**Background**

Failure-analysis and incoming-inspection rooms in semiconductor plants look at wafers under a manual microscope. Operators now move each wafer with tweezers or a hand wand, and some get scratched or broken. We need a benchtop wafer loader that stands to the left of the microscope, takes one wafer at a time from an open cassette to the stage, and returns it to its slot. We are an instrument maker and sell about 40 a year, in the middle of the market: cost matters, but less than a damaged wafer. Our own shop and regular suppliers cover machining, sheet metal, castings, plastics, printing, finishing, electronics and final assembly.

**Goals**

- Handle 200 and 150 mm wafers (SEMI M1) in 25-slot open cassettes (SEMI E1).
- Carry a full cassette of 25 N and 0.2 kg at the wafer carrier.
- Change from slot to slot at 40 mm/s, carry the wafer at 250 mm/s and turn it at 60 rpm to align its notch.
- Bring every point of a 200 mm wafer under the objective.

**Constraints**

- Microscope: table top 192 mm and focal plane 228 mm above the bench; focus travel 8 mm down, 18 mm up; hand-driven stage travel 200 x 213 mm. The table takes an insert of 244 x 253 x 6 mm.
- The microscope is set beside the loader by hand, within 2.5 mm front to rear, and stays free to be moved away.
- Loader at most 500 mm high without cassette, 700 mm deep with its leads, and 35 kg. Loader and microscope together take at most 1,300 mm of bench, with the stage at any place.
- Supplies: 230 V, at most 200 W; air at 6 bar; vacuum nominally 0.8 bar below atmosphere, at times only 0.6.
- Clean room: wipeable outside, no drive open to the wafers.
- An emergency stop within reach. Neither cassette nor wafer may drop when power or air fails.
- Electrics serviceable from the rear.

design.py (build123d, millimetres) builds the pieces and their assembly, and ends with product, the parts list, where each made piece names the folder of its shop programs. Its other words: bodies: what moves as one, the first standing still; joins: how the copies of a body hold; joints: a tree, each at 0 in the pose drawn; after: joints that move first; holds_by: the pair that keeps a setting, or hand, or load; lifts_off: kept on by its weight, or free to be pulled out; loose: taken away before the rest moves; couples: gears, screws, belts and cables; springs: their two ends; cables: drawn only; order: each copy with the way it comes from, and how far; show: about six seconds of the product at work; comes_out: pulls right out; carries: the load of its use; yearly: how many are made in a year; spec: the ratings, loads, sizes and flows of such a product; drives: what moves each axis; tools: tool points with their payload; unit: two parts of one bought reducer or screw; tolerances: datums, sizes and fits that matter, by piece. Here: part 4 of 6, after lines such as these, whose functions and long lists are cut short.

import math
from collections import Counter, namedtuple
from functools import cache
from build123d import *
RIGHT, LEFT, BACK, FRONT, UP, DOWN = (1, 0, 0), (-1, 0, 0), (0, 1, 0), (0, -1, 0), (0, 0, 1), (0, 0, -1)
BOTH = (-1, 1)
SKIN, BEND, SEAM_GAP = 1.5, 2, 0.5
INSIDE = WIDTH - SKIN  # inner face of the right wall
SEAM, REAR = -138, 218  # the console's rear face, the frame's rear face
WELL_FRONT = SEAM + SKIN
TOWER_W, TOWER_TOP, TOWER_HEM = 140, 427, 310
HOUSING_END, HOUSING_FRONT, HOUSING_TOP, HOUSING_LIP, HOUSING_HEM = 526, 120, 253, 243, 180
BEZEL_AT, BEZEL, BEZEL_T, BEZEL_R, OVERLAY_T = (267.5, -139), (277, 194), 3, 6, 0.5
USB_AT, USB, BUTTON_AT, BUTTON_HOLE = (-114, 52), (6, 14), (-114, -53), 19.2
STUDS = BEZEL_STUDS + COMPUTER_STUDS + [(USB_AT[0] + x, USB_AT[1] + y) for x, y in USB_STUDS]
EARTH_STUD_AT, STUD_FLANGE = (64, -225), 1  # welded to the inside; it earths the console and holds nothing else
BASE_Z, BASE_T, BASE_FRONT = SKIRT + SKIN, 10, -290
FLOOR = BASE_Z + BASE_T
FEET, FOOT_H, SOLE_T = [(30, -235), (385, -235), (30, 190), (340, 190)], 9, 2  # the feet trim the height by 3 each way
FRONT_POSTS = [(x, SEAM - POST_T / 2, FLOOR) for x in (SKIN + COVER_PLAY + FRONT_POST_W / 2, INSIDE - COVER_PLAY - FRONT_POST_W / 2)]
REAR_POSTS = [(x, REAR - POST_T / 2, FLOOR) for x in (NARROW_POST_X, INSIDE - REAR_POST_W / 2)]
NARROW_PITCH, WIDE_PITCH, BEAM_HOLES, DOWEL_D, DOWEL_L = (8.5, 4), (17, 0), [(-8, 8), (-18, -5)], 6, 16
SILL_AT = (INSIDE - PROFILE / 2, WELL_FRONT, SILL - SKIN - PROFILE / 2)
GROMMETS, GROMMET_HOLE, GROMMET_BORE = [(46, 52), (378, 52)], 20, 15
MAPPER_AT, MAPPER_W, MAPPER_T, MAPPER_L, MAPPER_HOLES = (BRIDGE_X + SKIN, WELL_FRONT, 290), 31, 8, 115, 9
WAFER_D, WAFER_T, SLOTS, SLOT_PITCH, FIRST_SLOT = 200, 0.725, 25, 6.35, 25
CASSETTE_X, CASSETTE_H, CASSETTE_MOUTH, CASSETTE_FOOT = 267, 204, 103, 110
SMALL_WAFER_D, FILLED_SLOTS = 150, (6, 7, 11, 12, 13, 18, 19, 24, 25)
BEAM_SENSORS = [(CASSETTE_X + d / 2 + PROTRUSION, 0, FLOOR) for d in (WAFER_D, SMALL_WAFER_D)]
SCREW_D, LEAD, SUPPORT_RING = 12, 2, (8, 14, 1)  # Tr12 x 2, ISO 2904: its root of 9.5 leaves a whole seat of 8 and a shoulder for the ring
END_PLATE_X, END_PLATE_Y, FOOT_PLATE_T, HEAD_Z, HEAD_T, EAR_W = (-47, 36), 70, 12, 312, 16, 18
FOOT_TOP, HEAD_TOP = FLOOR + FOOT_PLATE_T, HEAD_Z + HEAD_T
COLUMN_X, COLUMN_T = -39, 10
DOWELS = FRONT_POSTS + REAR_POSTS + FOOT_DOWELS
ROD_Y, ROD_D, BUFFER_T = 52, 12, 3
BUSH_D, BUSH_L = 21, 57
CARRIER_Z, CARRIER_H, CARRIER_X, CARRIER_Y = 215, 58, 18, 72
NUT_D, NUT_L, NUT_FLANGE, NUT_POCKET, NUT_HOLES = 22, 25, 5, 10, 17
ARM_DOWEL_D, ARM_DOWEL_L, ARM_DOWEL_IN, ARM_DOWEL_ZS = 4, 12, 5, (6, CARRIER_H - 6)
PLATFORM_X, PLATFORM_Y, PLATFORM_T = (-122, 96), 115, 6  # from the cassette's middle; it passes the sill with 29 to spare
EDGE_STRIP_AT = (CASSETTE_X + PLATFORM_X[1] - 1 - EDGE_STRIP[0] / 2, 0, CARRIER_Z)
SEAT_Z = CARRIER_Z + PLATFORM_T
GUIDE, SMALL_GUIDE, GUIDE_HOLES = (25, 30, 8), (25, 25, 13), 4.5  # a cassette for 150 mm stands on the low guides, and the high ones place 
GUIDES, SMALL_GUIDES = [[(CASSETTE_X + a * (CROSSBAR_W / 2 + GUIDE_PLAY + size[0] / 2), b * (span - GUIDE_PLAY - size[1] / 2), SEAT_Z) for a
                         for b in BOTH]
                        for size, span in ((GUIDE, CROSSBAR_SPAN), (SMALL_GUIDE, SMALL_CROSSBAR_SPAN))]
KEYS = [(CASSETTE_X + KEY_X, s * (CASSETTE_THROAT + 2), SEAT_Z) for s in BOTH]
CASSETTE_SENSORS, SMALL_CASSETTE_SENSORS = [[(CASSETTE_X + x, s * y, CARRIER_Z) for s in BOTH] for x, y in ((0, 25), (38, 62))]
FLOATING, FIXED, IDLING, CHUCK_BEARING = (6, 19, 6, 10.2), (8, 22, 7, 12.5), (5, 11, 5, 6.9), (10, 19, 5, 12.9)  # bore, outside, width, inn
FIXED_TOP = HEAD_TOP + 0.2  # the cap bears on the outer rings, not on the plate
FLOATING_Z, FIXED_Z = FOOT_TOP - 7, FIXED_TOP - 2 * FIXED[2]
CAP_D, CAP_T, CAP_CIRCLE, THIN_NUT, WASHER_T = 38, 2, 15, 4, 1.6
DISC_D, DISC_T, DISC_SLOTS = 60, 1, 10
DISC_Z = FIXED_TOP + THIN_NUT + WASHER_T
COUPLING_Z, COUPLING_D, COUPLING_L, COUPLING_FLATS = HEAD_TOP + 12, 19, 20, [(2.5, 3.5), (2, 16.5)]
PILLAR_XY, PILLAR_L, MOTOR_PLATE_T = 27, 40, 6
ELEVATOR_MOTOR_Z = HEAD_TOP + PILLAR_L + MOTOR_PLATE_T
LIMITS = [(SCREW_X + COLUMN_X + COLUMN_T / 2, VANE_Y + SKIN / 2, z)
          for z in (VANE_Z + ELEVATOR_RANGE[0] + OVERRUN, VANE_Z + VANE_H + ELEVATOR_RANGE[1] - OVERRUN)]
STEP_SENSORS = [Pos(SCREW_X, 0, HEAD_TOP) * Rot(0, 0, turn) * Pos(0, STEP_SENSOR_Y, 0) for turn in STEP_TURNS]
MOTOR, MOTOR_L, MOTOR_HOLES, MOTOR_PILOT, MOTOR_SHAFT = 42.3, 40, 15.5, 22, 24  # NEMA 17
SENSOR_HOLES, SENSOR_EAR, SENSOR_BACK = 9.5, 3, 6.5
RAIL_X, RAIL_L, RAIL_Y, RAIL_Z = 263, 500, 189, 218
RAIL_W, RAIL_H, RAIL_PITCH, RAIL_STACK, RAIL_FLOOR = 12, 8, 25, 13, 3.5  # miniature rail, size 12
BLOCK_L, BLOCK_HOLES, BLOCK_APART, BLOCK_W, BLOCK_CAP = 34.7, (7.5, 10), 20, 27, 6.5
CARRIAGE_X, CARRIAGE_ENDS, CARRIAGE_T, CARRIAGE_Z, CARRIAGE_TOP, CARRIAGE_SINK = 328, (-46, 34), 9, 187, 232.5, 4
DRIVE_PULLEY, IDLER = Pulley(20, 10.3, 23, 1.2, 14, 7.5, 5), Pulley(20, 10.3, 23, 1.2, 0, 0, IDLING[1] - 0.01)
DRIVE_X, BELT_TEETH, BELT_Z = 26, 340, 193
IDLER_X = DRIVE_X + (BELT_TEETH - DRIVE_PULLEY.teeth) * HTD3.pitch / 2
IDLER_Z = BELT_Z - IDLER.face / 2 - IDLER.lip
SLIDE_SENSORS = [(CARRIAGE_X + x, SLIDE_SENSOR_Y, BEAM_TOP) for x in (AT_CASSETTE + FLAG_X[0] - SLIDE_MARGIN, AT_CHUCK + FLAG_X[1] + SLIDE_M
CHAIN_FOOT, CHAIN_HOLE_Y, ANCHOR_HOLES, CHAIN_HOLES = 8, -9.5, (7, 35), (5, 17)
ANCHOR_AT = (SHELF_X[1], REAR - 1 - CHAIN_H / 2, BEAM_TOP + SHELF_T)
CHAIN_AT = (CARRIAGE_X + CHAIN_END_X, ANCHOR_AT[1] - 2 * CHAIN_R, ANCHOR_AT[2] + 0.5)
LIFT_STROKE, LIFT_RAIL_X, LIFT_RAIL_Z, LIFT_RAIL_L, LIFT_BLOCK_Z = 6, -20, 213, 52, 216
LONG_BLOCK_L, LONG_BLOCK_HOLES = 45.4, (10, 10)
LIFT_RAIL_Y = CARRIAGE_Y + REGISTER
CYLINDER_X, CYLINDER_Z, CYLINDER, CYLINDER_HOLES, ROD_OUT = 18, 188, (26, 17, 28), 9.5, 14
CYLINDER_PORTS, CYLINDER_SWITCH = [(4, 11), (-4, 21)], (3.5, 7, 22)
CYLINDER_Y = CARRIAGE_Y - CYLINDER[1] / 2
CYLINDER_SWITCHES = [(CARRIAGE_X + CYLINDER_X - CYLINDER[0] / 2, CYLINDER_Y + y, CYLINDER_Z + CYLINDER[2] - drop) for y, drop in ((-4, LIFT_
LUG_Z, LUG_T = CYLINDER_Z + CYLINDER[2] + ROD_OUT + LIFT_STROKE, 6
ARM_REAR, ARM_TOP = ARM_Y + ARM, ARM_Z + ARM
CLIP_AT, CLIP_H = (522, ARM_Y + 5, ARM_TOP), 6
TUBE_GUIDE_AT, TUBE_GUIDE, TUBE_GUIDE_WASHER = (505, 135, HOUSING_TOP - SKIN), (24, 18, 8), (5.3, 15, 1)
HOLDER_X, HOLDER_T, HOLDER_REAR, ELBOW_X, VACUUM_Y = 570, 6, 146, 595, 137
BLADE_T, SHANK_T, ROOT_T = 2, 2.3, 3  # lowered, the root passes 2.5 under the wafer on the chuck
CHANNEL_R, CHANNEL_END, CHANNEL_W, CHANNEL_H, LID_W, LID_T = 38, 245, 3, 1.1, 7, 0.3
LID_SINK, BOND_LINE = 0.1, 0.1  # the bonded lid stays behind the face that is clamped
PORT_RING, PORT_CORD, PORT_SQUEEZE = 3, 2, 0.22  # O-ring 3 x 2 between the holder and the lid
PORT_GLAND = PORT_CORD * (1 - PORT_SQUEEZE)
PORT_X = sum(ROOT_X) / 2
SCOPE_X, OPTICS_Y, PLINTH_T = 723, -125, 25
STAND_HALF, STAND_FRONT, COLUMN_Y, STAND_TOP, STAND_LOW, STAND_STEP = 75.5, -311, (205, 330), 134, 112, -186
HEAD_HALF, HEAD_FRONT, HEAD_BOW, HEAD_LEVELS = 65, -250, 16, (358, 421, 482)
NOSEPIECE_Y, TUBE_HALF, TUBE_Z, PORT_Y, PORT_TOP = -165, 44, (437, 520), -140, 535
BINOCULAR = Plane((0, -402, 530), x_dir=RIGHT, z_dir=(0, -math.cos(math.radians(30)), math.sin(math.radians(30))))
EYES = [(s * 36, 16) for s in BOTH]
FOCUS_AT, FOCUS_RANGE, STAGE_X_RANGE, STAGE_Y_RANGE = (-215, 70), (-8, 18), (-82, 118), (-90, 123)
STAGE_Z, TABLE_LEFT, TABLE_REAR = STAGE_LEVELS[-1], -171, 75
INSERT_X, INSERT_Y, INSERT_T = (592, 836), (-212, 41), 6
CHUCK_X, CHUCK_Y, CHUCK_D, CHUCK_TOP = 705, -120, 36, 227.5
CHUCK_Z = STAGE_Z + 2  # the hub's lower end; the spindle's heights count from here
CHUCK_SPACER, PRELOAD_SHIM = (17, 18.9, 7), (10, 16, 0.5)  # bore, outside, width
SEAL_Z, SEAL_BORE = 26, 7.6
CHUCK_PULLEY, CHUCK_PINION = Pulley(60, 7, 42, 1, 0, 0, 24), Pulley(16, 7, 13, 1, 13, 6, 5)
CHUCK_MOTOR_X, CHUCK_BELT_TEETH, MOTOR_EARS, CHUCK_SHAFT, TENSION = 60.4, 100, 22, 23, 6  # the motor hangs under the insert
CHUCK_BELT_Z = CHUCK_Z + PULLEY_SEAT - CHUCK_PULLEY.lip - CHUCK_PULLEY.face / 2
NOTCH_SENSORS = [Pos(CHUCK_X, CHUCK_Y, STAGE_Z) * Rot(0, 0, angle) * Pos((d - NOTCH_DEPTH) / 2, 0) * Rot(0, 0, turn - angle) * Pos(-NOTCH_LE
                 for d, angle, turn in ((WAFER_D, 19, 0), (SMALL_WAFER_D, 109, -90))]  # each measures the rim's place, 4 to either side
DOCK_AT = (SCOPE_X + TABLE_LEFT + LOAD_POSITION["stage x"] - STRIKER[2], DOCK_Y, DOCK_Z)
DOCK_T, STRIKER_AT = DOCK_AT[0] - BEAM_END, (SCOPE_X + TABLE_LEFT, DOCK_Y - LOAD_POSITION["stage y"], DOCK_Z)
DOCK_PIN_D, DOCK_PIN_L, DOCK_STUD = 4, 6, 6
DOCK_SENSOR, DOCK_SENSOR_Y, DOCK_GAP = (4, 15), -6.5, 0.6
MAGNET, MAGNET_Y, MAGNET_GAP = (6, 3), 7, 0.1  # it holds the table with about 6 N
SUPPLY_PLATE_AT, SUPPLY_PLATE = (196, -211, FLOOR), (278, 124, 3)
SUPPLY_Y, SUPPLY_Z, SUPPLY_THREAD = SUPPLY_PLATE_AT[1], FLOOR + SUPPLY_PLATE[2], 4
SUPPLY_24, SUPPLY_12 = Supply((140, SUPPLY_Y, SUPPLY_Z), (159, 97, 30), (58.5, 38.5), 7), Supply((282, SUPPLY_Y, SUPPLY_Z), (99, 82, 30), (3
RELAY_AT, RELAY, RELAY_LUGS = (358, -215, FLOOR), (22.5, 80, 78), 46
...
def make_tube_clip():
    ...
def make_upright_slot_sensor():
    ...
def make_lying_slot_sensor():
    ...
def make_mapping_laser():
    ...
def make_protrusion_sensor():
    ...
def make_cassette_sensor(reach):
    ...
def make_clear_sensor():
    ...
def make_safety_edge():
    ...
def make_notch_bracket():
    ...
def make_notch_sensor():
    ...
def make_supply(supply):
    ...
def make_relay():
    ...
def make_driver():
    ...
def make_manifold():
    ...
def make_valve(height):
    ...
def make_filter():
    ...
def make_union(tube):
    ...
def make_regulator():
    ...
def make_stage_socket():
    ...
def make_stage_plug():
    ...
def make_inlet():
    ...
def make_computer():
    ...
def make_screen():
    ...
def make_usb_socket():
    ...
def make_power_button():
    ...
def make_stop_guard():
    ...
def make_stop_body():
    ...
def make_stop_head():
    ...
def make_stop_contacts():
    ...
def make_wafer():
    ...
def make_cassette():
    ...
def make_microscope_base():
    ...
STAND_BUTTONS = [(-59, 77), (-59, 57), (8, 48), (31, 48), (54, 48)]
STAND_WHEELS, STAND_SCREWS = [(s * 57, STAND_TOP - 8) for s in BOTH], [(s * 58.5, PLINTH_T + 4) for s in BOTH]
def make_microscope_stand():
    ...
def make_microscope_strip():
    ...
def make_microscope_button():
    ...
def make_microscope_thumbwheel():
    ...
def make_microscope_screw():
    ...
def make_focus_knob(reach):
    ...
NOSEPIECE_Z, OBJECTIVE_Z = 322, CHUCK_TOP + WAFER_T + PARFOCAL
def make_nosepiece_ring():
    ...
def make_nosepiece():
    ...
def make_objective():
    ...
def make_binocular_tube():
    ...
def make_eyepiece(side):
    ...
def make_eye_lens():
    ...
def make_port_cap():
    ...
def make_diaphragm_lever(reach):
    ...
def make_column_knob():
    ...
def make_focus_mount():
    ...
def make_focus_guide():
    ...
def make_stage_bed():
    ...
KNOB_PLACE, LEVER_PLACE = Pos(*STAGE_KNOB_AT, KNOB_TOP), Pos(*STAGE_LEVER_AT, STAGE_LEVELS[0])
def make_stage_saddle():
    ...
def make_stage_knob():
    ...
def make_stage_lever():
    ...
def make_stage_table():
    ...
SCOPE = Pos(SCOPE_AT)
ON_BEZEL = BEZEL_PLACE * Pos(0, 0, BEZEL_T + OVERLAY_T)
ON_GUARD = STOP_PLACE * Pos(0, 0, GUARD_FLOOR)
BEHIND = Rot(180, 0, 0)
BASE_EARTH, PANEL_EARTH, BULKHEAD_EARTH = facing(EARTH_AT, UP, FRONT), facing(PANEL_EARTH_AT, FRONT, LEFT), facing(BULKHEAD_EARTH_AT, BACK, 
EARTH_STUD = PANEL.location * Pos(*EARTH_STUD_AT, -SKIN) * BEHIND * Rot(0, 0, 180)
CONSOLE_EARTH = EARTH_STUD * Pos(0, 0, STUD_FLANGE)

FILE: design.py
ELEVATOR_MOTOR = facing(on_screw(ELEVATOR_MOTOR_Z), DOWN, LEFT)
CHUCK_MOTOR = Pos(on_chuck(STAGE_Z - INSERT_T, CHUCK_MOTOR_X))
RESTRICTORS = [(CYLINDER_AT[0] + CYLINDER[0] / 2, CYLINDER_Y + y, CYLINDER_Z + z) for y, z in CYLINDER_PORTS]
ELBOW = Pos(ELBOW_X, VACUUM_Y, ARM_TOP + HOLDER_T) * Rot(0, 0, 180)
BOARD_PLACE = facing(BOARD_AT, BACK, LEFT)
VALVE_XS = [MANIFOLD_AT[0] + 12 * k for k in range(-2, 3)]  # chuck, lift, blade; then the two vacuum switches
IDLER_BEARING_ZS = (IDLER_Z, IDLER_Z + IDLER.face + 2 * IDLER.lip - IDLING[2])
DRIVE_SET_SCREW = facing((DRIVE_X, RAIL_Y + 6, BELT_Z + set_screw_z(DRIVE_PULLEY)), BACK)
PINION_SET_SCREW = facing(on_chuck(CHUCK_BELT_Z + set_screw_z(CHUCK_PINION), CHUCK_MOTOR_X, 6), BACK)

if __name__ == "__main__":
    assembly = Compound(children=[
        # frame
        Pos(BASE_AT) * make_base_plate(),  # Base plate-1
        *[Pos(x, y, 0) * make_levelling_foot() for x, y in FEET],  # Levelling foot
        *[Pos(x, y, 0) * make_foot_sole() for x, y in FEET],  # Foot sole
        *[Pos(x, y, BASE_Z - THIN_NUT) * make_nut(8, 13, THIN_NUT) for x, y in FEET],  # Foot nut
        *[Pos(x, y, FLOOR - DOWEL_L / 2) * make_pin(DOWEL_D, DOWEL_L, 0.6) for x, y, _ in DOWELS],  # Dowel
        *[Pos(at) * make_front_upright() for at in FRONT_POSTS],  # Front upright
        Pos(REAR_POSTS[0]) * make_narrow_rear_upright(),  # Narrow rear upright-1
        Pos(REAR_POSTS[1]) * make_rear_upright(),  # Rear upright-1
        Pos(SILL_AT) * make_sill_rail(),  # Sill rail-1
        Pos(BULKHEAD_AT) * make_bulkhead(),  # Bulkhead-1
        *[facing((2 * SKIN, y, z), RIGHT) * make_clinch_nut(4) for y, z in BULKHEAD_NUTS],  # Bulkhead nut
        *[facing((x, WELL_FRONT, z), BACK) * make_grommet() for x, z in GROMMETS],  # Grommet
        Pos(WELL_AT) * make_well_wall(),  # Well wall-1
        Pos(MAPPER_AT) * make_mapper_arm(),  # Mapper arm-1
        LASER_PLACE * make_mapping_laser(),  # Mapping laser-1
        *[Pos(at) * make_protrusion_sensor() for at in BEAM_SENSORS],  # Protrusion sensor
        # skin
        Pos(ORIGIN) * make_console_shell(),  # Console shell-1
        *[Pos(x, 0, 0) * make_console_cheek() for x in (0, INSIDE)],  # Console cheek
        Pos(ORIGIN) * make_tower_shell(),  # Tower shell-1
        *[Pos(x, 0, 0) * make_tower_cheek() for x in (0, TOWER_W - SKIN)],  # Tower cheek
        Pos(ORIGIN) * make_left_panel(),  # Left panel-1
        Pos(RIGHT_PANEL_AT) * make_right_panel(),  # Right panel-1
        Pos(REAR_PANEL_AT) * make_rear_panel(),  # Rear panel-1
        Pos(ORIGIN) * make_arm_housing(),  # Arm housing-1
        Pos(TUBE_GUIDE_AT) * make_tube_guide(),  # Tube guide-1
        Pos(*TUBE_GUIDE_AT[:2], HOUSING_TOP) * make_ring(*TUBE_GUIDE_WASHER),  # Tube guide washer-1
        Pos(BRIDGE_AT) * make_mapper_cover(),  # Mapper cover-1
        *[Pos(at) * make_side_fitting() for at in FITTINGS],  # Side fitting
        # operator's panel
        BEZEL_PLACE * make_bezel(),  # Bezel-1
        BEZEL_PLACE * Pos(0, 0, BEZEL_T) * make_overlay(),  # Overlay-1
        *[BEZEL_PLACE * Pos(x, y, BEZEL_T) * BEHIND * make_stud() for x, y in STUDS],  # Bezel stud
        *[BEZEL_PLACE * Pos(*at, -SKIN) * BEHIND * make_nut(3, 5.5, 2.4) for at in STUDS],  # Bezel nut
        EARTH_STUD * make_weld_stud(),  # Earth stud-1
        CONSOLE_EARTH * make_ring_terminal(4),  # Console earth terminal-1
        BEZEL_PLACE * make_computer(),  # Touch computer-1
        BEZEL_PLACE * make_screen(),  # Touchscreen-1
        BEZEL_PLACE * Pos(*USB_AT) * make_usb_socket(),  # USB socket-1
        ON_BEZEL * Pos(*BUTTON_AT) * make_power_button(),  # Power button-1
        BEZEL_PLACE * Pos(*BUTTON_AT) * BEHIND * make_nut(19, 22, 3),  # Power button nut-1
        STOP_PLACE * make_stop_guard(),  # Stop button guard-1
        ON_GUARD * make_stop_body(),  # Emergency stop body-1
        ON_GUARD * make_stop_head(),  # Emergency stop head-1
        STOP_PLACE * Pos(0, 0, -SKIN) * BEHIND * make_ring(22, 29, 6),  # Emergency stop nut-1
        ON_GUARD * make_stop_contacts(),  # Emergency stop contacts-1
        # elevator
        Pos(on_screw(FLOOR)) * make_foot_plate(),  # Elevator foot plate-1
        Pos(on_screw(FOOT_TOP, COLUMN_X)) * make_column_plate(),  # Column plate-1
        Pos(on_screw(HEAD_Z)) * make_head_plate(),  # Elevator head plate-1
        *[Pos(on_screw(FLOOR, y=s * ROD_Y)) * make_pin(ROD_D - 0.01, HEAD_TOP - FLOOR, 0.8) for s in BOTH],  # Guide rod
        *[Pos(on_screw(z, y=s * ROD_Y)) * make_ring(ROD_D - 0.3, 20, BUFFER_T) for z in (FOOT_TOP, HEAD_Z - BUFFER_T) for s in BOTH],  # Elevator buffer
        Pos(on_screw(FLOATING_Z)) * make_outer_ring(FLOATING),  # Floating bearing outer ring-1
        Pos(on_screw(FLOATING_Z)) * make_inner_ring(FLOATING),  # Floating bearing inner ring-1
        *[Pos(on_screw(FIXED_Z + k * FIXED[2])) * make_outer_ring(FIXED) for k in range(2)],  # Fixed bearing outer ring
        *[Pos(on_screw(FIXED_Z + k * FIXED[2])) * make_inner_ring(FIXED) for k in range(2)],  # Fixed bearing inner ring
        Pos(on_screw(FIXED_TOP)) * make_bearing_cap(),  # Bearing cap-1
        Pos(on_screw(FLOATING_Z)) * make_lead_screw(),  # Lead screw-1
        Pos(on_screw(FIXED_Z - SUPPORT_RING[2])) * make_ring(*SUPPORT_RING),  # Support ring-1
        *[Pos(on_screw(z)) * make_nut(8, 13, THIN_NUT) for z in (FIXED_TOP, DISC_Z + DISC_T)],  # Lock nut
        Pos(on_screw(FIXED_TOP + THIN_NUT)) * make_ring(8.4, 16, WASHER_T),  # Disc washer-1

        Pos(on_screw(DISC_Z)) * make_step_disc(),  # Step disc-1
        *[at * make_lying_slot_sensor() for at in STEP_SENSORS],  # Step sensor
        Pos(on_screw(COUPLING_Z)) * make_coupling(),  # Coupling-1
        *[Pos(at) * make_pillar(4, 7, PILLAR_L, 8) for at in PILLARS],  # Motor pillar
        Pos(on_screw(ELEVATOR_MOTOR_Z - MOTOR_PLATE_T)) * make_elevator_motor_plate(),  # Elevator motor plate-1
        ELEVATOR_MOTOR * make_motor_case(),  # Elevator motor-1
        ELEVATOR_MOTOR * make_motor_shaft(),  # Elevator motor shaft-1
        *[facing(at, RIGHT) * make_upright_slot_sensor() for at in LIMITS],  # Elevator limit sensor
        Pos(DUST_AT) * make_dust_plate(),  # Dust plate-1
        Pos(on_screw(CARRIER_Z)) * make_carrier(),  # Carrier-1
        *[Pos(on_screw(CARRIER_Z + (CARRIER_H - BUSH_L) / 2, y=s * ROD_Y)) * make_ball_bush() for s in BOTH],  # Ball bush
        Pos(on_screw(CARRIER_Z + NUT_POCKET)) * make_lead_nut(),  # Lead nut-1
        Pos(VANE_AT) * make_elevator_flag(),  # Elevator flag-1
        *[Pos(at) * make_platform_arm() for at in PLATFORM_ARMS],  # Platform arm
        *[at * Pos(0, 0, -ARM_DOWEL_IN) * make_pin(ARM_DOWEL_D, ARM_DOWEL_L, 0.4) for at in ARM_DOWELS],  # Platform arm dowel
        Pos(PLATFORM_AT) * make_platform(),  # Platform-1
        *[Pos(at) * make_cassette_guide() for at in GUIDES],  # Cassette guide
        *[Pos(at) * make_small_cassette_guide() for at in SMALL_GUIDES],  # Small cassette guide
        *[Pos(at) * make_cassette_key() for at in KEYS],  # Cassette key
        *[facing(at, DOWN) * make_cassette_sensor(PLATFORM_T) for at in CASSETTE_SENSORS],  # Cassette sensor
        *[facing(at, DOWN) * make_cassette_sensor(PLATFORM_T + GUIDE[2]) for at in SMALL_CASSETTE_SENSORS],  # Small cassette sensor
        Pos(EDGE_STRIP_AT) * make_safety_edge(),  # Safety edge-1
        Pos(CASSETTE_X, 0, SEAT_Z) * make_cassette(),  # Cassette-1
        *[Pos(CASSETTE_X, 0, SEAT_Z + FIRST_SLOT + (slot - 1) * SLOT_PITCH) * make_wafer() for slot in FILLED_SLOTS],  # Wafer
        # transfer slide
        Pos(BEAM_AT) * make_slide_beam(),  # Slide beam-1
        facing((RAIL_X, RAIL_Y, RAIL_Z), FRONT) * make_rail(RAIL_L),  # Slide rail-1
        *[facing((CARRIAGE_X + s * BLOCK_APART, RAIL_Y, RAIL_Z), FRONT) * make_rail_block() for s in BOTH],  # Slide block
        *[at * make_bumper() for at in BUMPERS],  # Slide bumper
        Pos(SLIDE_MOTOR_AT) * make_slide_motor_plate(),  # Slide motor plate-1
        Pos(SLIDE_MOTOR_AT) * make_motor_case(encoder=True),  # Slide motor-1
        Pos(SLIDE_MOTOR_AT) * make_motor_shaft(),  # Slide motor shaft-1
        Pos(DRIVE_X, RAIL_Y, BELT_Z) * make_pulley(SLIDE_LOOP, 0, BELT_TEETH),  # Drive pulley-1
        *[at * make_screw(GRUB, 3, 4) for at in (DRIVE_SET_SCREW, PINION_SET_SCREW)],  # Pulley set screw, thread lock
        Pos(IDLER_AT) * make_idler_plate(),  # Idler plate-1
        Pos(IDLER_AT) * make_idler_pin(),  # Idler pin-1
        Pos(IDLER_X, RAIL_Y, BELT_Z) * make_pulley(SLIDE_LOOP, 1, BELT_TEETH),  # Idler pulley-1
        *[Pos(IDLER_X, RAIL_Y, z) * make_outer_ring(IDLING) for z in IDLER_BEARING_ZS],  # Idler bearing outer ring
        *[Pos(IDLER_X, RAIL_Y, z) * make_inner_ring(IDLING) for z in IDLER_BEARING_ZS],  # Idler bearing inner ring
        Pos(IDLER_X, RAIL_Y, IDLER_Z + IDLING[2]) * make_idler_spacer(),  # Idler spacer-1
        Pos(IDLER_X, RAIL_Y, CLIP_Z) * make_e_clip(),  # Idler clip-1
        Pos(DRIVE_X, RAIL_Y, BELT_Z) * make_belt(SLIDE_LOOP, BELT_TEETH),  # Slide belt-1
        *[Pos(at) * make_lying_slot_sensor() for at in SLIDE_SENSORS],  # Slide limit sensor
        Pos(SHELF_AT) * make_chain_shelf(),  # Chain shelf-1
        Pos(ANCHOR_AT) * make_chain_end(3, ANCHOR_HOLES),  # Cable chain fixed end-1
        Pos(CARRIAGE_AT) * make_carriage_plate(),  # Carriage plate-1
        Pos(JAW_AT) * make_belt_jaw(),  # Belt jaw-1
        Pos(ON_CARRIAGE) * make_slide_flag(),  # Slide flag-1
        Pos(CHAIN_AT) * make_chain_end(2, CHAIN_HOLES),  # Cable chain moving end-1
        facing(CLEAR_SENSOR_AT, BACK) * make_clear_sensor(),  # Blade clear sensor-1
        # hand-over lift, arm and blade
        facing((CARRIAGE_X + LIFT_RAIL_X, LIFT_RAIL_Y, LIFT_RAIL_Z), FRONT, UP) * make_rail(LIFT_RAIL_L),  # Lift rail-1
        facing((CARRIAGE_X + LIFT_RAIL_X, LIFT_RAIL_Y, LIFT_BLOCK_Z), FRONT, UP) * make_rail_block(LONG_BLOCK_L, LONG_BLOCK_HOLES),  # Lift block-1
        Pos(CYLINDER_AT) * make_cylinder_body(),  # Lift cylinder-1
        Pos(CYLINDER_AT) * make_piston(),  # Lift piston-1
        *[Pos(at) * make_cylinder_switch() for at in CYLINDER_SWITCHES],  # Cylinder switch
        Pos(CYLINDER_AT) * Pos(0, 0, CYLINDER[2]) * make_lift_spring(),  # Lift spring-1
        *[facing(at, RIGHT) * make_restrictor() for at in RESTRICTORS],  # Restrictor
        Pos(BRACKET_AT) * make_lift_bracket(),  # Lift bracket-1
        Pos(ARM_AT) * make_arm(),  # Arm-1
        Pos(SPACER_AT) * make_duct_spacer(),  # Duct spacer-1
        Pos(DUCT_AT) * make_tube_duct(),  # Tube duct-1
        Pos(CLIP_AT) * make_tube_clip(),  # Tube clip-1
        Pos(HOLDER_AT) * make_blade_holder(),  # Blade holder-1
        ELBOW * make_elbow_stud(),  # Elbow stud-1
        ELBOW * make_elbow_body(),  # Elbow body-1
        ELBOW * make_elbow_collar(),  # Elbow collar-1
        Pos(BLADE_AT) * Pos(PORT_X, VACUUM_Y, LID_SINK - PORT_GLAND / 2) * make_o_ring(PORT_RING, PORT_CORD),  # Blade seal-1
        Pos(BLADE_AT) * make_blade(),  # Blade-1
        Pos(BLADE_AT) * Pos(0, 0, LID_SINK) * make_blade_lid(),  # Blade lid-1
        Pos(BLADE_AT) * Pos(0, 0, BLADE_T) * make_hook_pad(),  # Hook pad-1
        Pos(BLADE_AT) * Pos(*polar(CHANNEL_R, CHANNEL_END), BLADE_T) * make_tip_pad(),  # Tip pad-1
        # chuck
        Pos(on_chuck(STAGE_Z)) * make_stage_insert(),  # Stage insert-1
        Pos(on_chuck(STAGE_Z)) * make_insert_bar(),  # Insert bar-1
        Pos(on_chuck(CHUCK_Z)) * make_chuck_post(),  # Chuck post-1
        facing(on_chuck(STAGE_Z - INSERT_T), DOWN, LEFT) * make_barb_elbow(),  # Chuck elbow-1
        Pos(on_chuck(CHUCK_Z + SEAL_Z)) * make_o_ring(6),  # Chuck seal-1
        *[Pos(on_chuck(CHUCK_Z + z)) * make_outer_ring(CHUCK_BEARING) for z in CHUCK_BEARING_ZS],  # Chuck bearing outer ring
        *[Pos(on_chuck(CHUCK_Z + z)) * make_inner_ring(CHUCK_BEARING) for z in CHUCK_BEARING_ZS],  # Chuck bearing inner ring
        Pos(on_chuck(CHUCK_Z + CHUCK_BEARING[2])) * make_chuck_spacer(),  # Chuck spacer-1
        Pos(on_chuck(CHUCK_Z)) * make_chuck_hub(),  # Chuck hub-1
        Pos(on_chuck(CHUCK_Z + BEARING_STACK)) * make_wave_washer(),  # Chuck wave washer-1
        Pos(on_chuck(CHUCK_Z + CIRCLIP_Z - PRELOAD_SHIM[2])) * make_ring(*PRELOAD_SHIM),  # Chuck shim ring-1
        Pos(on_chuck(CHUCK_Z + CIRCLIP_Z)) * make_circlip(),  # Chuck circlip-1
        Pos(CHUCK_AT) * make_chuck(),  # Chuck-1
        Pos(on_chuck(CHUCK_BELT_Z)) * make_pulley(CHUCK_LOOP, 0, CHUCK_BELT_TEETH),  # Chuck pulley-1
        Pos(on_chuck(CHUCK_BELT_Z, CHUCK_MOTOR_X)) * make_pulley(CHUCK_LOOP, 1, CHUCK_BELT_TEETH),  # Chuck motor pulley-1
        Pos(on_chuck(CHUCK_BELT_Z)) * make_belt(CHUCK_LOOP, CHUCK_BELT_TEETH),  # Chuck belt-1
        Pos(on_chuck(STAGE_Z)) * make_chuck_drive_cover(),  # Chuck drive cover-1
        CHUCK_MOTOR * make_chuck_motor_case(),  # Chuck motor-1
        CHUCK_MOTOR * make_motor_shaft(CHUCK_SHAFT),  # Chuck motor shaft-1
        *[at * make_notch_sensor() for at in NOTCH_SENSORS],  # Notch sensor
        *[at * make_notch_bracket() for at in NOTCH_SENSORS],  # Notch sensor bracket
        facing(STRIKER_AT, LEFT) * make_docking_plate(),  # Docking plate-1
        Pos(DOCK_AT) * make_docking_block(),  # Docking block-1
        facing(DOCK_AT, RIGHT) * make_docking_pin(),  # Docking pin-1
        Pos(DOCK_AT) * facing((-MAGNET_GAP, MAGNET_Y, 0), LEFT) * make_pin(*MAGNET, 0.2),  # Docking magnet-1
        Pos(DOCK_AT) * facing((-DOCK_GAP, DOCK_SENSOR_Y, 0), LEFT) * make_pin(*DOCK_SENSOR, 0.2),  # Docking sensor-1
        Pos(DOCK_AT) * make_ramp_tape(),  # Ramp tape-1
        Pos(DOCK_AT) * make_stage_buffer(),  # Stage buffer-1
        Pos(on_chuck(CHUCK_TOP)) * make_wafer(),  # Inspected wafer-1
        # electrics and pneumatics
        Pos(SUPPLY_PLATE_AT) * make_supply_plate(),  # Supply plate-1
        Pos(SUPPLY_24.at) * make_supply(SUPPLY_24),  # Drive supply-1
        Pos(SUPPLY_12.at) * make_supply(SUPPLY_12),  # Computer supply-1
        Pos(RELAY_AT) * make_relay(),  # Safety relay-1
        Pos(EARTH_BAR_AT) * make_earth_bar(),  # Earth bar-1
        *[at * make_ring_terminal(4) for at in (BASE_EARTH, PANEL_EARTH, BULKHEAD_EARTH)],  # Earth terminal
        *[at * Pos(0, 0, LUG_SHEET) * make_nut(4, 7, 3.2) for at in (PANEL_EARTH, BULKHEAD_EARTH, CONSOLE_EARTH)],  # Earth nut
        Pos(TRAY_AT) * make_tray(),  # Tray-1
        *[facing((x, TRAY_Y, z), FRONT) * make_clinch_nut(3) for x, z in TRAY_NUTS],  # Tray nut
        *[facing((x, TRAY_Y, z), BACK) * make_ring(3, CLINCH[3][2], BOARD_AT[1] - TRAY_Y) for x, z in BOARD_POSTS],  # Board standoff
        BOARD_PLACE * make_control_board(),  # Control board-1
        *[facing(at, BACK) * make_driver() for at in DRIVERS],  # Stepper driver
        facing(MANIFOLD_AT, BACK) * make_manifold(),  # Valve manifold-1
        *[facing((x, TRAY_FACE + MANIFOLD[2], MANIFOLD_AT[2]), BACK) * make_valve(28) for x in VALVE_XS[:3]],  # Solenoid valve
        *[facing((x, TRAY_FACE + MANIFOLD[2], MANIFOLD_AT[2]), BACK) * make_valve(18) for x in VALVE_XS[3:]],  # Vacuum switch
        facing(FILTER_AT, BACK) * make_filter(),  # Vacuum filter-1
        facing(INLET_AT, BACK, LEFT) * make_inlet(),  # Mains inlet-1
        *[facing((at.position.X, REAR, at.position.Z), FRONT) * make_nut(3, 5.5, 2.4) for at in INLET_SCREWS.places],  # Inlet nut
        *[facing(at, BACK) * make_union(6) for at in UNIONS[:2]],  # Supply union
        facing(UNIONS[2], BACK) * make_union(4),  # Stage union-1
        *[facing((x, REAR, z), FRONT) * make_nut(UNION_D, 14, 3) for x, _, z in UNIONS],  # Union nut
        facing(REGULATOR_AT, BACK) * make_regulator(),  # Air regulator-1
        facing(REGULATOR_AT, BACK) * make_nut(REGULATOR_D, 24, 4),  # Regulator nut-1
        facing(SOCKET_AT, BACK) * make_stage_socket(),  # Stage socket-1
        facing((SOCKET_AT[0], REAR, SOCKET_AT[2]), FRONT) * make_nut(SOCKET_D, 19, 3),  # Stage socket nut-1
        facing(SOCKET_AT, BACK) * make_stage_plug(),  # Stage plug-1
        # microscope
        SCOPE * make_microscope_base(),  # Microscope base-1
        SCOPE * make_microscope_stand(),  # Microscope stand-1
        SCOPE * make_microscope_strip(),  # Microscope display-1
        *[SCOPE * facing((x, STAND_FRONT, z), FRONT) * make_microscope_button() for x, z in STAND_BUTTONS],  # Microscope button
        *[SCOPE * Pos(x, STAND_FRONT, z) * make_microscope_thumbwheel() for x, z in STAND_WHEELS],  # Microscope thumbwheel
        *[SCOPE * facing((x, STAND_FRONT, z), FRONT) * make_microscope_screw() for x, z in STAND_SCREWS],  # Microscope cover screw
        SCOPE * facing((-STAND_HALF, *FOCUS_AT), LEFT) * make_focus_knob(65),  # Left focus knob-1
        SCOPE * facing((STAND_HALF, *FOCUS_AT), RIGHT) * make_focus_knob(50),  # Right focus knob-1
        SCOPE * Pos(0, NOSEPIECE_Y, NOSEPIECE_Z) * make_nosepiece_ring(),  # Nosepiece ring-1
        SCOPE * Pos(0, NOSEPIECE_Y, NOSEPIECE_Z) * make_nosepiece(),  # Nosepiece-1
        SCOPE * Pos(-22, OPTICS_Y - 10, OBJECTIVE_Z) * make_objective(),  # Objective-1
        SCOPE * make_binocular_tube(),  # Binocular tube-1
        SCOPE * BINOCULAR.location * Pos(*EYES[0]) * make_eyepiece(-1),  # Left eyepiece-1
        SCOPE * BINOCULAR.location * Pos(*EYES[1]) * make_eyepiece(1),  # Right eyepiece-1
        *[SCOPE * BINOCULAR.location * Pos(x, y, 59) * make_eye_lens() for x, y in EYES],  # Eye lens
        SCOPE * Pos(0, PORT_Y, PORT_TOP) * make_port_cap(),  # Camera port cap-1
        SCOPE * facing((HEAD_HALF, -190, 459), RIGHT) * make_diaphragm_lever(21),  # Filter slider-1
        *[SCOPE * facing((HEAD_HALF, y, z), RIGHT) * make_diaphragm_lever(10) for y, z in ((-205, 465), (-195, 449))],  # Centring knob
        SCOPE * facing((STAND_HALF, 235, 180), RIGHT) * make_column_knob(),  # Column knob-1
        SCOPE * make_focus_guide(),  # Focus guide-1
        SCOPE * make_focus_mount(),  # Focus mount-1
        SCOPE * make_stage_bed(),  # Stage bed-1
        SCOPE * make_stage_saddle(),  # Stage saddle-1
        SCOPE * KNOB_PLACE * make_stage_knob(),  # Stage knob-1
        SCOPE * LEVER_PLACE * make_stage_lever(),  # Stage lever-1
        SCOPE * make_stage_table(),  # Stage table-1
        # screws
        *[at * screw(UPRIGHT_SCREWS) for at in UPRIGHT_SCREWS.places],  # Upright screw
        *[at * screw(BULKHEAD_SCREWS) for at in BULKHEAD_SCREWS.places],  # Bulkhead screw
        *[at * screw(SILL_FRONT_SCREWS) for at in SILL_FRONT_SCREWS.places],  # Sill front screw
        *[at * screw(SILL_REAR_SCREWS) for at in SILL_REAR_SCREWS.places],  # Sill rear screw
        *[at * screw(MAPPER_SCREWS) for at in MAPPER_SCREWS.places],  # Mapper arm screw
        *[at * screw(LASER_SCREWS) for at in LASER_SCREWS.places],  # Mapping laser screw
        *[at * screw(BRIDGE_SCREWS) for at in BRIDGE_SCREWS.places],  # Mapper cover screw
        *[at * screw(BEAM_SENSOR_SCREWS) for at in BEAM_SENSOR_SCREWS.places],  # Protrusion sensor screw
        *[at * screw(WELL_SCREWS) for at in WELL_SCREWS.places],  # Well wall screw
        *[at * screw(LEFT_CHEEK_SCREWS) for at in LEFT_CHEEK_SCREWS.places],  # Left cheek screw
        *[at * screw(RIGHT_CHEEK_SCREWS) for at in RIGHT_CHEEK_SCREWS.places],  # Right cheek screw
        *[at * screw(CHIN_SCREWS) for at in CHIN_SCREWS.places],  # Chin screw
        *[at * screw(FITTING_SCREWS) for at in FITTING_SCREWS.places],  # Side fitting screw
        *[at * screw(LEFT_PANEL_SCREWS) for at in LEFT_PANEL_SCREWS.places],  # Left panel screw
        *[at * screw(RIGHT_PANEL_SCREWS) for at in RIGHT_PANEL_SCREWS.places],  # Right panel screw
        *[at * screw(REAR_PANEL_SCREWS) for at in REAR_PANEL_SCREWS.places],  # Rear panel screw
        *[at * screw(HOUSING_SCREWS) for at in HOUSING_SCREWS.places],  # Housing screw
        *[at * screw(TUBE_GUIDE_SCREWS) for at in TUBE_GUIDE_SCREWS.places],  # Tube guide screw
        *[at * screw(TOWER_LEFT_SCREWS) for at in TOWER_LEFT_SCREWS.places],  # Tower left screw
        *[at * screw(TOWER_RIGHT_SCREWS) for at in TOWER_RIGHT_SCREWS.places],  # Tower right screw
        *[at * screw(DUST_SCREWS) for at in DUST_SCREWS.places],  # Dust plate screw
        *[at * screw(ELEVATOR_SCREWS) for at in ELEVATOR_SCREWS.places],  # Elevator foot screw
        *[at * screw(COLUMN_FOOT_SCREWS) for at in COLUMN_FOOT_SCREWS.places],  # Column foot screw
        *[at * screw(COLUMN_HEAD_SCREWS) for at in COLUMN_HEAD_SCREWS.places],  # Column head screw
        *[at * screw(ROD_FRONT_SCREWS) for at in ROD_FRONT_SCREWS.places],  # Front rod set screw
        *[at * screw(ROD_REAR_SCREWS) for at in ROD_REAR_SCREWS.places],  # Rear rod set screw
        *[at * screw(NUT_SCREWS) for at in NUT_SCREWS.places],  # Lead nut screw, thread lock
        *[at * screw(FRONT_ARM_SCREWS) for at in FRONT_ARM_SCREWS.places],  # Front platform arm screw

        *[at * screw(REAR_ARM_SCREWS) for at in REAR_ARM_SCREWS.places],  # Rear platform arm screw
        *[at * screw(PLATFORM_SCREWS) for at in PLATFORM_SCREWS.places],  # Platform screw
        *[at * screw(GUIDE_SCREWS) for at in GUIDE_SCREWS.places],  # Cassette guide screw
        *[at * screw(SMALL_GUIDE_SCREWS) for at in SMALL_GUIDE_SCREWS.places],  # Small cassette guide screw
        *[at * screw(KEY_SCREWS) for at in KEY_SCREWS.places],  # Cassette key screw
        *[at * screw(CASSETTE_SENSOR_SCREWS) for at in CASSETTE_SENSOR_SCREWS.places],  # Cassette sensor screw
        *[at * screw(CAP_SCREWS) for at in CAP_SCREWS.places],  # Bearing cap screw
        *[at * screw(LIMIT_SCREWS) for at in LIMIT_SCREWS.places],  # Elevator sensor screw
        *[at * screw(VANE_SCREWS) for at in VANE_SCREWS.places],  # Elevator flag screw
        *[at * screw(STEP_SENSOR_SCREWS) for at in STEP_SENSOR_SCREWS.places],  # Step sensor screw
        *[at * screw(COUPLING_SCREWS) for at in COUPLING_SCREWS.places],  # Coupling set screw, thread lock
        *[at * screw(PILLAR_SCREWS) for at in PILLAR_SCREWS.places],  # Pillar screw
        *[at * screw(ELEVATOR_MOTOR_SCREWS) for at in ELEVATOR_MOTOR_SCREWS.places],  # Elevator motor screw
        *[at * screw(BEAM_SCREWS) for at in BEAM_SCREWS.places],  # Beam screw
        *[at * screw(RAIL_SCREWS) for at in RAIL_SCREWS.places],  # Rail screw
        *[at * screw(MOTOR_PLATE_SCREWS) for at in MOTOR_PLATE_SCREWS.places],  # Motor plate screw
        *[at * screw(SLIDE_MOTOR_SCREWS) for at in SLIDE_MOTOR_SCREWS.places],  # Slide motor screw
        *[at * screw(IDLER_SCREWS) for at in IDLER_SCREWS.places],  # Idler plate screw
        *[at * screw(CARRIAGE_SCREWS) for at in CARRIAGE_SCREWS.places],  # Carriage screw
        *[at * screw(JAW_SCREWS) for at in JAW_SCREWS.places],  # Belt jaw screw, thread lock
        *[at * screw(FLAG_SCREWS) for at in FLAG_SCREWS.places],  # Slide flag screw
        *[at * screw(SLIDE_SENSOR_SCREWS) for at in SLIDE_SENSOR_SCREWS.places],  # Slide sensor screw
        *[at * screw(SHELF_SCREWS) for at in SHELF_SCREWS.places],  # Chain shelf screw
        *[at * screw(ANCHOR_SCREWS) for at in ANCHOR_SCREWS.places],  # Chain anchor screw
        *[at * screw(CHAIN_SCREWS) for at in CHAIN_SCREWS.places],  # Chain screw
        *[at * screw(LIFT_RAIL_SCREWS) for at in LIFT_RAIL_SCREWS.places],  # Lift rail screw
        *[at * screw(CYLINDER_SCREWS) for at in CYLINDER_SCREWS.places],  # Cylinder screw
        *[at * screw(CYLINDER_SWITCH_SCREWS) for at in CYLINDER_SWITCH_SCREWS.places],  # Cylinder switch screw
        *[at * screw(BRACKET_SCREWS) for at in BRACKET_SCREWS.places],  # Lift bracket screw
        *[at * screw(PISTON_SCREWS) for at in PISTON_SCREWS.places],  # Piston rod screw, thread lock
        *[at * screw(ARM_SCREWS) for at in ARM_SCREWS.places],  # Arm screw
        *[at * screw(DUCT_SCREWS) for at in DUCT_SCREWS.places],  # Tube duct screw
        *[at * screw(CLIP_SCREWS) for at in CLIP_SCREWS.places],  # Tube clip screw
        *[at * screw(HOLDER_SCREWS) for at in HOLDER_SCREWS.places],  # Blade holder screw
        *[at * screw(BLADE_SCREWS) for at in BLADE_SCREWS.places],  # Blade screw
        *[at * screw(BAR_SCREWS) for at in BAR_SCREWS.places],  # Insert bar screw
        *[at * screw(STAGE_SCREWS) for at in STAGE_SCREWS.places],  # Stage screw
        *[at * screw(CHUCK_FRONT_SCREWS) for at in CHUCK_FRONT_SCREWS.places],  # Front chuck set screw, thread lock
        *[at * screw(CHUCK_LEFT_SCREWS) for at in CHUCK_LEFT_SCREWS.places],  # Left chuck set screw, thread lock
        *[at * screw(COVER_SCREWS) for at in COVER_SCREWS.places],  # Chuck drive cover screw
        *[at * screw(CHUCK_MOTOR_SCREWS) for at in CHUCK_MOTOR_SCREWS.places],  # Chuck motor screw
        *[at * screw(NOTCH_SCREWS) for at in NOTCH_SCREWS.places],  # Notch sensor screw
        *[at * screw(DOCK_SCREWS) for at in DOCK_SCREWS.places],  # Docking block screw
        *[at * screw(DOCK_SENSOR_SCREWS) for at in DOCK_SENSOR_SCREWS.places],  # Docking sensor set screw
        *[at * screw(FOCUS_SCREWS) for at in FOCUS_SCREWS.places],  # Focus guide screw
        *[at * screw(BED_SCREWS) for at in BED_SCREWS.places],  # Stage bed screw
        *[at * screw(SUPPLY_SCREWS) for at in SUPPLY_SCREWS.places],  # Supply screw
        *[at * screw(SUPPLY_PLATE_SCREWS) for at in SUPPLY_PLATE_SCREWS.places],  # Supply plate screw
        *[at * screw(RELAY_SCREWS) for at in RELAY_SCREWS.places],  # Relay screw
        *[at * screw(EARTH_SCREWS) for at in EARTH_SCREWS.places],  # Earth screw
        *[at * screw(PANEL_EARTH_SCREWS) for at in PANEL_EARTH_SCREWS.places],  # Panel earth screw
        *[at * screw(BULKHEAD_EARTH_SCREWS) for at in BULKHEAD_EARTH_SCREWS.places],  # Bulkhead earth screw
        *[at * screw(EARTH_BAR_SCREWS) for at in EARTH_BAR_SCREWS.places],  # Earth bar screw
        *[at * screw(TRAY_SCREWS) for at in TRAY_SCREWS.places],  # Tray screw
        *[at * screw(CLEAR_SCREWS) for at in CLEAR_SCREWS.places],  # Blade clear sensor screw
        *[at * screw(BOARD_SCREWS) for at in BOARD_SCREWS.places],  # Board screw
        *[at * screw(DRIVER_SCREWS) for at in DRIVER_SCREWS.places],  # Driver screw
        *[at * screw(MANIFOLD_SCREWS) for at in MANIFOLD_SCREWS.places],  # Manifold screw
        *[at * screw(FILTER_SCREWS) for at in FILTER_SCREWS.places],  # Filter screw
        *[at * screw(INLET_SCREWS) for at in INLET_SCREWS.places],  # Inlet screw
    ])


# ================================================================ product
ALUMINIUM, SHEET_ALUMINIUM, STAINLESS, ACETAL = "aluminium 6061-T6", "aluminium 5052-H32", "stainless steel 304", "acetal (POM)"
POLISHED, BLACK, WHITE = "polished stainless steel", "#2b2b2d anodised aluminium", "#e9eae4 paint"
MADE = {
    (STAINLESS, POLISHED): ["Console shell", "Console cheek", "Tower shell", "Tower cheek", "Left panel", "Right panel", "Rear panel", "Arm housing",
                            "Mapper cover", "Dust plate"],
    (STAINLESS, "stainless steel"): ["Bearing cap", "Step disc", "Elevator flag", "Slide flag", "Blade lid", "Lift spring"],
    ("stainless steel 420", "stainless steel"): ["Docking plate"],  # magnetic
    ("stainless steel 303", "stainless steel"): ["Idler pin", "Idler spacer", "Chuck post", "Chuck hub", "Chuck spacer"],
    (SHEET_ALUMINIUM, BLACK): ["Bulkhead", "Well wall"],
    (SHEET_ALUMINIUM, "aluminium"): ["Tray", "Bezel", "Supply plate"],
    (ALUMINIUM, "anodised aluminium"): ["Base plate", "Front upright", "Rear upright", "Narrow rear upright", "Side fitting", "Mapper arm",
                                        "Elevator foot plate", "Elevator head plate", "Column plate", "Carrier", "Platform arm", "Platform",
                                        "Elevator motor plate", "Slide beam", "Slide motor plate", "Idler plate", "Carriage plate", "Belt jaw",
                                        "Lift bracket", "Arm", "Duct spacer", "Blade holder", "Insert bar"],
    (ALUMINIUM, BLACK): ["Stage insert", "Chuck", "Docking block", "Tube guide"],
    ("aluminium 6063-T6", "anodised aluminium"): ["Sill rail"],
    ("aluminium 7075-T6", "#77787a anodised aluminium"): ["Blade"],
    (ACETAL, "white plastic"): ["Cassette guide", "Small cassette guide", "Cassette key"],
    (ACETAL, "black plastic"): ["Chain shelf", "Chuck drive cover"],
    ("PPSU", "#8f9bb0 plastic"): ["Hook pad", "Tip pad"],
    ("PET", "white plastic"): ["Overlay"],
    ("FR4", "green"): ["Control board"],
}


def thread(male, d, pitch, start, end):
    return {"male": male, "d": d, "pitch": pitch, "from": list(start), "to": list(end)}


def outer(d, pitch, z0, z1):
    return [thread(True, d, pitch, (0, 0, z0), (0, 0, z1))]


def inner(d, pitch, z0, z1, points=((0, 0),)):
    return [thread(False, d, pitch, (x, y, z0), (x, y, z1)) for x, y, *_ in points]


def threads_for(origin, group, depth):
    return [thread(False, group.m, PITCH[group.m], *[(at * Pos(0, 0, -z)).position - Vector(origin) for z in (group.grip, group.grip + depth)])
            for at in group.places]


def bought(name, material, finish, grams, threads=None, **more):
    return {"bought": name, "material": material, "finish": finish, "grams": grams, **({"threads": threads} if threads else {}), **more}


def unit(name, **parts):
    """The pieces of one bought unit; an underscore in a piece's name stands for a space."""
    return {part.replace("_", " "): bought(name, *data) for part, data in parts.items()}


MOTOR_THREADS = inner(3, 0.5, 0, -4.5, square(0, 0, 0, MOTOR_HOLES, MOTOR_HOLES))
BLOCK_THREADS, LONG_BLOCK_THREADS = [inner(3, 0.5, RAIL_STACK, RAIL_STACK - 3.5, square(0, 0, 0, *holes)) for holes in (BLOCK_HOLES, LONG_BLOCK_HOLES)]
STEEL, PLASTIC, SCOPE_WHITE, SCOPE_BLACK = ("bearing steel", "ground steel"), ("pbt", "black plastic"), ("aluminium", WHITE), ("aluminium", "#2b2b2d paint")
SLOT_SENSOR = "slot photo sensor 5 mm, 24 V 15 mA, NPN, with plug"
BOUGHT = {
    **{s.name: {"bought": f"{s.kind} M{s.m}x{s.length}", "finish": "blackened steel" if s is FOCUS_SCREWS else "stainless steel"} for s in SCREWS},
    **{s.name: bought(f"{s.kind} {SHOULDER_D} x {s.length - SHOULDER_THREAD}, M{s.m}, A2", "stainless steel", "stainless steel", 3,
                      outer(s.m, PITCH[s.m], SHOULDER_THREAD - s.length, -s.length)) for s in SCREWS if s.kind == SHOULDER},
    **{name: {"bought": size} for name, size in {
        "Foot nut": "ISO4035 M8", "Dowel": f"ISO2338 {DOWEL_D}x{DOWEL_L}", "Bulkhead nut": "CLINCH M4", "Tray nut": "CLINCH M3",
        "Board standoff": "STANDOFF M3x8", "Bezel stud": "STUD M3x10", "Platform arm dowel": f"ISO2338 {ARM_DOWEL_D}x{ARM_DOWEL_L}",
        "Docking magnet": f"MAGNET {MAGNET[0]}x{MAGNET[1]}",
        "Bezel nut": "ISO4032 M3", "Inlet nut": "ISO4032 M3", "Earth nut": "ISO4032 M4", "Lock nut": "ISO4035 M8x1", "Disc washer": "ISO7089 M8",
        "Pulley set screw, thread lock": "ISO4026 M3x4", "Idler clip": "DIN6799 4",
        "Blade seal": "ORING 3x2", "Chuck seal": "ORING 6x1", "Floating bearing outer ring": "BEARING 626", "Floating bearing inner ring": "BEARING 626",
        "Idler bearing outer ring": "BEARING 685", "Idler bearing inner ring": "BEARING 685", "Chuck bearing outer ring": "BEARING 6800",
        "Chuck bearing inner ring": "BEARING 6800"}.items()},
    **unit("low machine foot with non-slip rubber sole and M8 x 25 stud, 25 across, 100 kg",
           Levelling_foot=("zinc steel", "black plastic", 14, outer(8, 1.25, FOOT_H, FOOT_H + 25)), Foot_sole=("rubber", "black rubber", 1.2)),
    "Tube guide washer": bought("large or penny washer ISO7093 M5, 15 x 1, A2", "stainless steel", "stainless steel", 1.21),
    "Grommet": bought("push-fit rubber grommet with a tapered lip, hole 20, bore 15", "rubber", "black rubber", 1.9, flexible=True),
    "Mapping laser": bought("wafer mapping laser sensor, class 1, 24 V 50 mA, NPN", *PLASTIC, 60),
    "Protrusion sensor": bought("reflective laser sensor, sender and receiver in one head, class 1, reach 20 to 400 mm with background suppression, "
                                "24 V 20 mA, NPN", *PLASTIC, 20),
    **unit("open-frame touch computer, 8 inch screen, fanless, 12 V 24 W", Touch_computer=("aluminium", "dark grey paint", 950),
           Touchscreen=("glass", "#55585a plastic", 150)),
    "USB socket": bought("USB type A panel socket with lead", *PLASTIC, 12),
    **unit("panel push button 19 mm, momentary, two poles, domed, black, 5 A", Power_button=("aluminium", "black plastic", 18, outer(19, 1, 0, -16)),
           Power_button_nut=("nickel brass", "nickel", 4, inner(19, 1, 0, 3))),
    "Stop button guard": bought("guard for a 22 mm emergency stop button, SEMI S2, yellow", "pc", "#e0a800 plastic", 45),
    **unit("mushroom stop button for a 22 mm hole, 40 across, released by turning, two NC contact blocks",
           Emergency_stop_body=("pa6", "black plastic", 14, outer(22, 1.5, -13, -0.5)), Emergency_stop_head=("pa6", "#e0243c plastic", 14),
           Emergency_stop_nut=("pa6", "grey plastic", 4, inner(22, 1.5, 0, 6)), Emergency_stop_contacts=("pa6", "grey plastic", 28)),
    "Guide rod": bought(f"linear shaft 12 h6, hardened and ground, {HEAD_TOP - FLOOR:g} long", "hardened shaft steel", "ground steel", 267),
    "Elevator buffer": bought(f"urethane buffer ring 12 x 20 x {BUFFER_T}", "rubber", "#b5651d rubber", 0.7),
    **unit("angular contact ball bearing 708, 8 x 22 x 7", Fixed_bearing_outer_ring=(*STEEL, 9), Fixed_bearing_inner_ring=(*STEEL, 4)),
    "Support ring": bought("shim ring 8 x 14 x 1, steel, DIN 988", "steel strip, cold rolled", "steel", 0.814),
    **unit(f"lead screw Tr{SCREW_D} x {LEAD} with machined ends and self-locking polymer flange nut",
           Lead_screw=("stainless steel 303", "stainless steel", 225, outer(8, 1, HEAD_TOP - 1 - FLOATING_Z, COUPLING_Z - 0.5 - FLOATING_Z)),
           Lead_nut=("acetal (POM)", "#d9c98f plastic", 16)),
    "Coupling": bought("beam coupling 19 x 20 with set screws, bores 5 and 6, 0.8 N m", "aluminium", "aluminium", 11,
                       [thread(False, 3, 0.5, (0, flat + 0.5, z), (0, COUPLING_D / 2, z)) for flat, z in COUPLING_FLATS]),
    "Motor pillar": bought("brass hexagon pillar 40 long, M4 stud and M4 hole", "brass", "brass", 14,
                           outer(4, 0.7, 0, -8) + inner(4, 0.7, PILLAR_L, PILLAR_L - 10)),
    **unit("stepper motor NEMA 17, 42 x 40, 0.42 N m, 24 V 1.7 A, with socket", Elevator_motor=("laminated steel", "black paint", 276, MOTOR_THREADS),
           Elevator_motor_shaft=("stainless steel 303", "ground steel", 4)),
    **unit("stepper motor NEMA 17, 42 x 40, 0.42 N m, 24 V 1.7 A, with 1000-line encoder", Slide_motor=("laminated steel", "black paint", 305, MOTOR_THREADS),
           Slide_motor_shaft=("stainless steel 303", "ground steel", 4)),
    **unit("flat stepper motor 36 x 12.5, 0.07 N m, 24 V 0.5 A",
           Chuck_motor=("laminated steel", "black paint", 58, inner(3, 0.5, 0, -SENSOR_EAR, [(0, s * MOTOR_EARS) for s in BOTH])),
           Chuck_motor_shaft=("stainless steel 303", "ground steel", 3)),
    **{name: bought(SLOT_SENSOR, *PLASTIC, 3) for name in ("Step sensor", "Slide limit sensor")},
    "Elevator limit sensor": bought("upright " + SLOT_SENSOR, *PLASTIC, 3),
    "Ball bush": bought("linear ball bush 12 x 21 x 57, long, 657 N", *STEEL, 80),
    **{name: bought(f"seating sensor with {length} plunger, closes in the last 0.8 mm, 24 V 0.1 A", *PLASTIC, 4)
       for name, length in (("Cassette sensor", "short"), ("Small cassette sensor", "long"))},
    "Safety edge": bought("self-adhesive miniature safety edge 8 x 12, 220 long, NC, trips at 20 N, 6 overtravel, ISO 13856-2", "rubber", "black rubber", 16),
    "Cassette": bought("open cassette for 25 wafers of 200 mm, SEMI E1", "PP", "#dfe3e6 translucent plastic", 520, prop=True),
    "Wafer": bought("silicon wafer 200 mm", "silicon", "#3c3a3c steel", 53, prop=True),
    "Inspected wafer": bought("silicon wafer 200 mm", "silicon", "#a39ca2 steel", 53, prop=True),
    **unit(f"profile rail and carriage miniature 12, standard, {RAIL_L} long, 2.84 kN", Slide_rail=(*STEEL, 325), Slide_block=(*STEEL, 34, BLOCK_THREADS)),
    **unit(f"profile rail and carriage miniature 12, long, {LIFT_RAIL_L} long, 3.72 kN", Lift_rail=(*STEEL, 34), Lift_block=(*STEEL, 54, LONG_BLOCK_THREADS)),
    "Blade clear sensor": bought("convergent reflective photo sensor, reach 2 to 20 mm, 24 V 15 mA, NPN", *PLASTIC, 4),
    "Slide bumper": bought("urethane bumper 9 x 11 with M3 stud", "rubber", "black rubber", 1.2, outer(3, 0.5, 0, -6)),
    "Drive pulley": bought("timing pulley HTD 3M, 20 teeth, 9 mm belt, bore 5", "aluminium 6061", "aluminium", 11,
                           [thread(False, 3, 0.5, *[(0, y, set_screw_z(DRIVE_PULLEY)) for y in (2.5, 7)])]),
    "Idler pulley": bought("toothed idler pulley HTD 3M, 20 teeth, 9 mm belt, bore 11", "aluminium 6061", "aluminium", 6),
    "Slide belt": bought("timing belt HTD 3M, 3 mm pitch, 9 wide, endless, 1020 long, corded polyurethane", "rubber", "black rubber", 20, flexible=True),
    "Chuck wave washer": bought("wave spring washer 10 x 16 x 0.2, for 10 mm shaft, 30 N", "spring steel", "bright steel", 0.187, flexible=True),
    "Chuck shim ring": bought("shim ring 10 x 16 x 0.5, steel, DIN 988", "steel strip, cold rolled", "steel", 0.48),
    "Chuck circlip": bought("shaft circlip DIN 471 10 x 1, groove 9.6 x 1.1", "spring steel", "blackened spring steel", 0.427),
    "Chuck pulley": bought("timing pulley GT2, 60 teeth, 6 mm belt, bore 24", "aluminium 6061", BLACK, 16),
    "Chuck motor pulley": bought("small timing pulley, 2 mm pitch GT2, 16 teeth, with hub and set screw, bore 5", "aluminium 6061", BLACK, 3,
                                 [thread(False, 3, 0.5, *[(0, y, set_screw_z(CHUCK_PINION)) for y in (2.5, 6.5)])]),
    "Chuck belt": bought("timing belt GT2, 2 mm pitch, 6 wide, endless, 200 long", "rubber", "black rubber", 1.6, flexible=True),
    "Cable chain fixed end": bought("cable chain 14 x 12, radius 15, fixed end with side foot", *PLASTIC, 4),
    "Cable chain moving end": bought("cable chain 14 x 12, radius 15, moving end with side foot", *PLASTIC, 3),
    "Tube duct": bought("slotted duct 16 x 11, 70 long", *PLASTIC, 6),
    **unit("free-mount air cylinder 12 x 6, double-acting, 6 bar, magnetic piston, long rod",
           Lift_cylinder=("aluminium", "aluminium", 30, [thread(False, 5, 0.8, *[(CYLINDER[0] / 2 - k, y, z) for k in (0, 4)])
                   for y, z in CYLINDER_PORTS] + threads_for(CYLINDER_AT, CYLINDER_SWITCH_SCREWS, 4.5)),
           Lift_piston=("stainless steel", "stainless steel", 9, inner(3, 0.5, LUG_Z - CYLINDER_Z, LUG_Z - CYLINDER_Z - 8))),
    "Cylinder switch": bought("magnetic cylinder switch, 24 V 20 mA, NPN", *PLASTIC, 1),
    "Restrictor": bought("one-way flow restrictor elbow M5, 4 mm tube", "brass", "nickel", 4, outer(5, 0.8, 0, -3.5)),
    "Tube clip": bought("screw-down clip for a 4 mm tube", "pa6", "black plastic", 0.8),
    **unit("swivelling L fitting with red release collar, M5 to 4 mm tube", Elbow_stud=("brass", "nickel", 2.5, outer(5, 0.8, 0, -4)),
           Elbow_body=(*PLASTIC, 2.6), Elbow_collar=("pom", "red plastic", 0.2)),
    "Chuck elbow": bought("barbed elbow M5, 4 mm tube, swivelling", "brass", "nickel", 4, outer(5, 0.8, 0, -4)),
    **unit("reflective laser edge sensor with bracket, line 8 mm, resolution 0.01 mm, 24 V 30 mA, output 0 to 5 V", Notch_sensor=(*PLASTIC, 15),
           Notch_sensor_bracket=("stainless steel", "stainless steel", 7)),
    "Docking sensor": bought("inductive proximity sensor 4 x 15, flush, reach 1 mm, 24 V 10 mA, NPN", "stainless steel", "stainless steel", 1.2),
    "Docking pin": bought("hardened locating pin 4 x 6 with tapered nose and M3 stud", *STEEL, 0.7, outer(3, 0.5, 0, -DOCK_STUD)),
    "Ramp tape": bought("self-adhesive UHMW-PE slide tape 22 x 0.5, 27 long", "polyethylene", "black plastic", 0.3),
    "Stage buffer": bought("self-adhesive urethane pad 8 x 22 x 2", "rubber", "black rubber", 0.4),
    "Drive supply": bought("enclosed power supply 24 V 150 W, 6.5 A, 159 x 97 x 30", "aluminium", "aluminium", 480,
                           inner(3, 0.5, 0, SUPPLY_THREAD, square(0, 0, 0, *SUPPLY_24.holes))),
    "Computer supply": bought("enclosed power supply 12 V 50 W, 4.2 A, 99 x 82 x 30", "aluminium", "aluminium", 230,
                              inner(3, 0.5, 0, SUPPLY_THREAD, square(0, 0, 0, *SUPPLY_12.holes))),
    "Safety relay": bought("safety relay, two channels, monitored manual reset, 24 V, contacts 6 A, with screw lugs", "pa6", "yellow plastic", 160),
    **{name: bought("toothed crimp ring lug for an M4 earth screw", "bronze, tinned", "tin", 0.8) for name in ("Earth terminal", "Console earth terminal")},
    "Earth bar": bought("brass earth bar 9 x 8 x 72, seven screw terminals", "brass", "brass", 40),
    "Earth stud": bought("weld stud M4 x 10, ISO 13918 PT, A2", STAINLESS, "stainless steel", 0.9, outer(4, 0.7, STUD_FLANGE, 10)),
    "Stepper driver": bought("microstepping driver, 24 V, 2.2 A peak, step and direction inputs", "aluminium", "black paint", 90),
    **unit("valve manifold with one closed-centre 5/3 and two 3/2 solenoid valves 24 V 0.35 W and two vacuum switches",
           Valve_manifold=("aluminium", "aluminium", 125), Solenoid_valve=("pbt", "white plastic", 35), Vacuum_switch=("pbt", "grey plastic", 10)),
    "Vacuum filter": bought("vacuum filter with check valve, 6 mm tube", "pc", "clear", 12),
    "Mains inlet": bought("IEC appliance inlet with switch and fuse, C14, 10 A, screwed", "pa6", "black plastic", 30),
    "Supply union": bought("push-in bulkhead union, 6 mm tube, M12 x 1", "brass", "nickel", 18, outer(UNION_D, 1, 0, -18)),
    "Stage union": bought("push-in bulkhead union, 4 mm tube, M12 x 1", "brass", "nickel", 20, outer(UNION_D, 1, 0, -18)),
    "Union nut": bought("panel nut M12 x 1, 14 across flats", "brass", "nickel", 1.4, inner(UNION_D, 1, 0, 3)),
    "Air regulator": bought("miniature air regulator, 0.5 to 7 bar, panel mount, 6 mm tube", "pbt", "dark grey plastic", 45, outer(REGULATOR_D, 1, -SKIN, 6)),
    "Regulator nut": bought("panel nut M20 x 1", "pom", "black plastic", 1, inner(REGULATOR_D, 1, 0, 4)),
    "Stage socket": bought("circular panel socket 16 mm, 10 pins, 125 V 4 A", "zinc", "nickel", 10, outer(SOCKET_D, 1, 0, -14)),
    "Stage socket nut": bought("panel nut M16 x 1", "brass", "nickel", 3, inner(SOCKET_D, 1, 0, 3)),
    "Stage plug": bought("circular cable plug 16 mm, 10 pins, keyed, latching", "zinc", "nickel", 14),
}
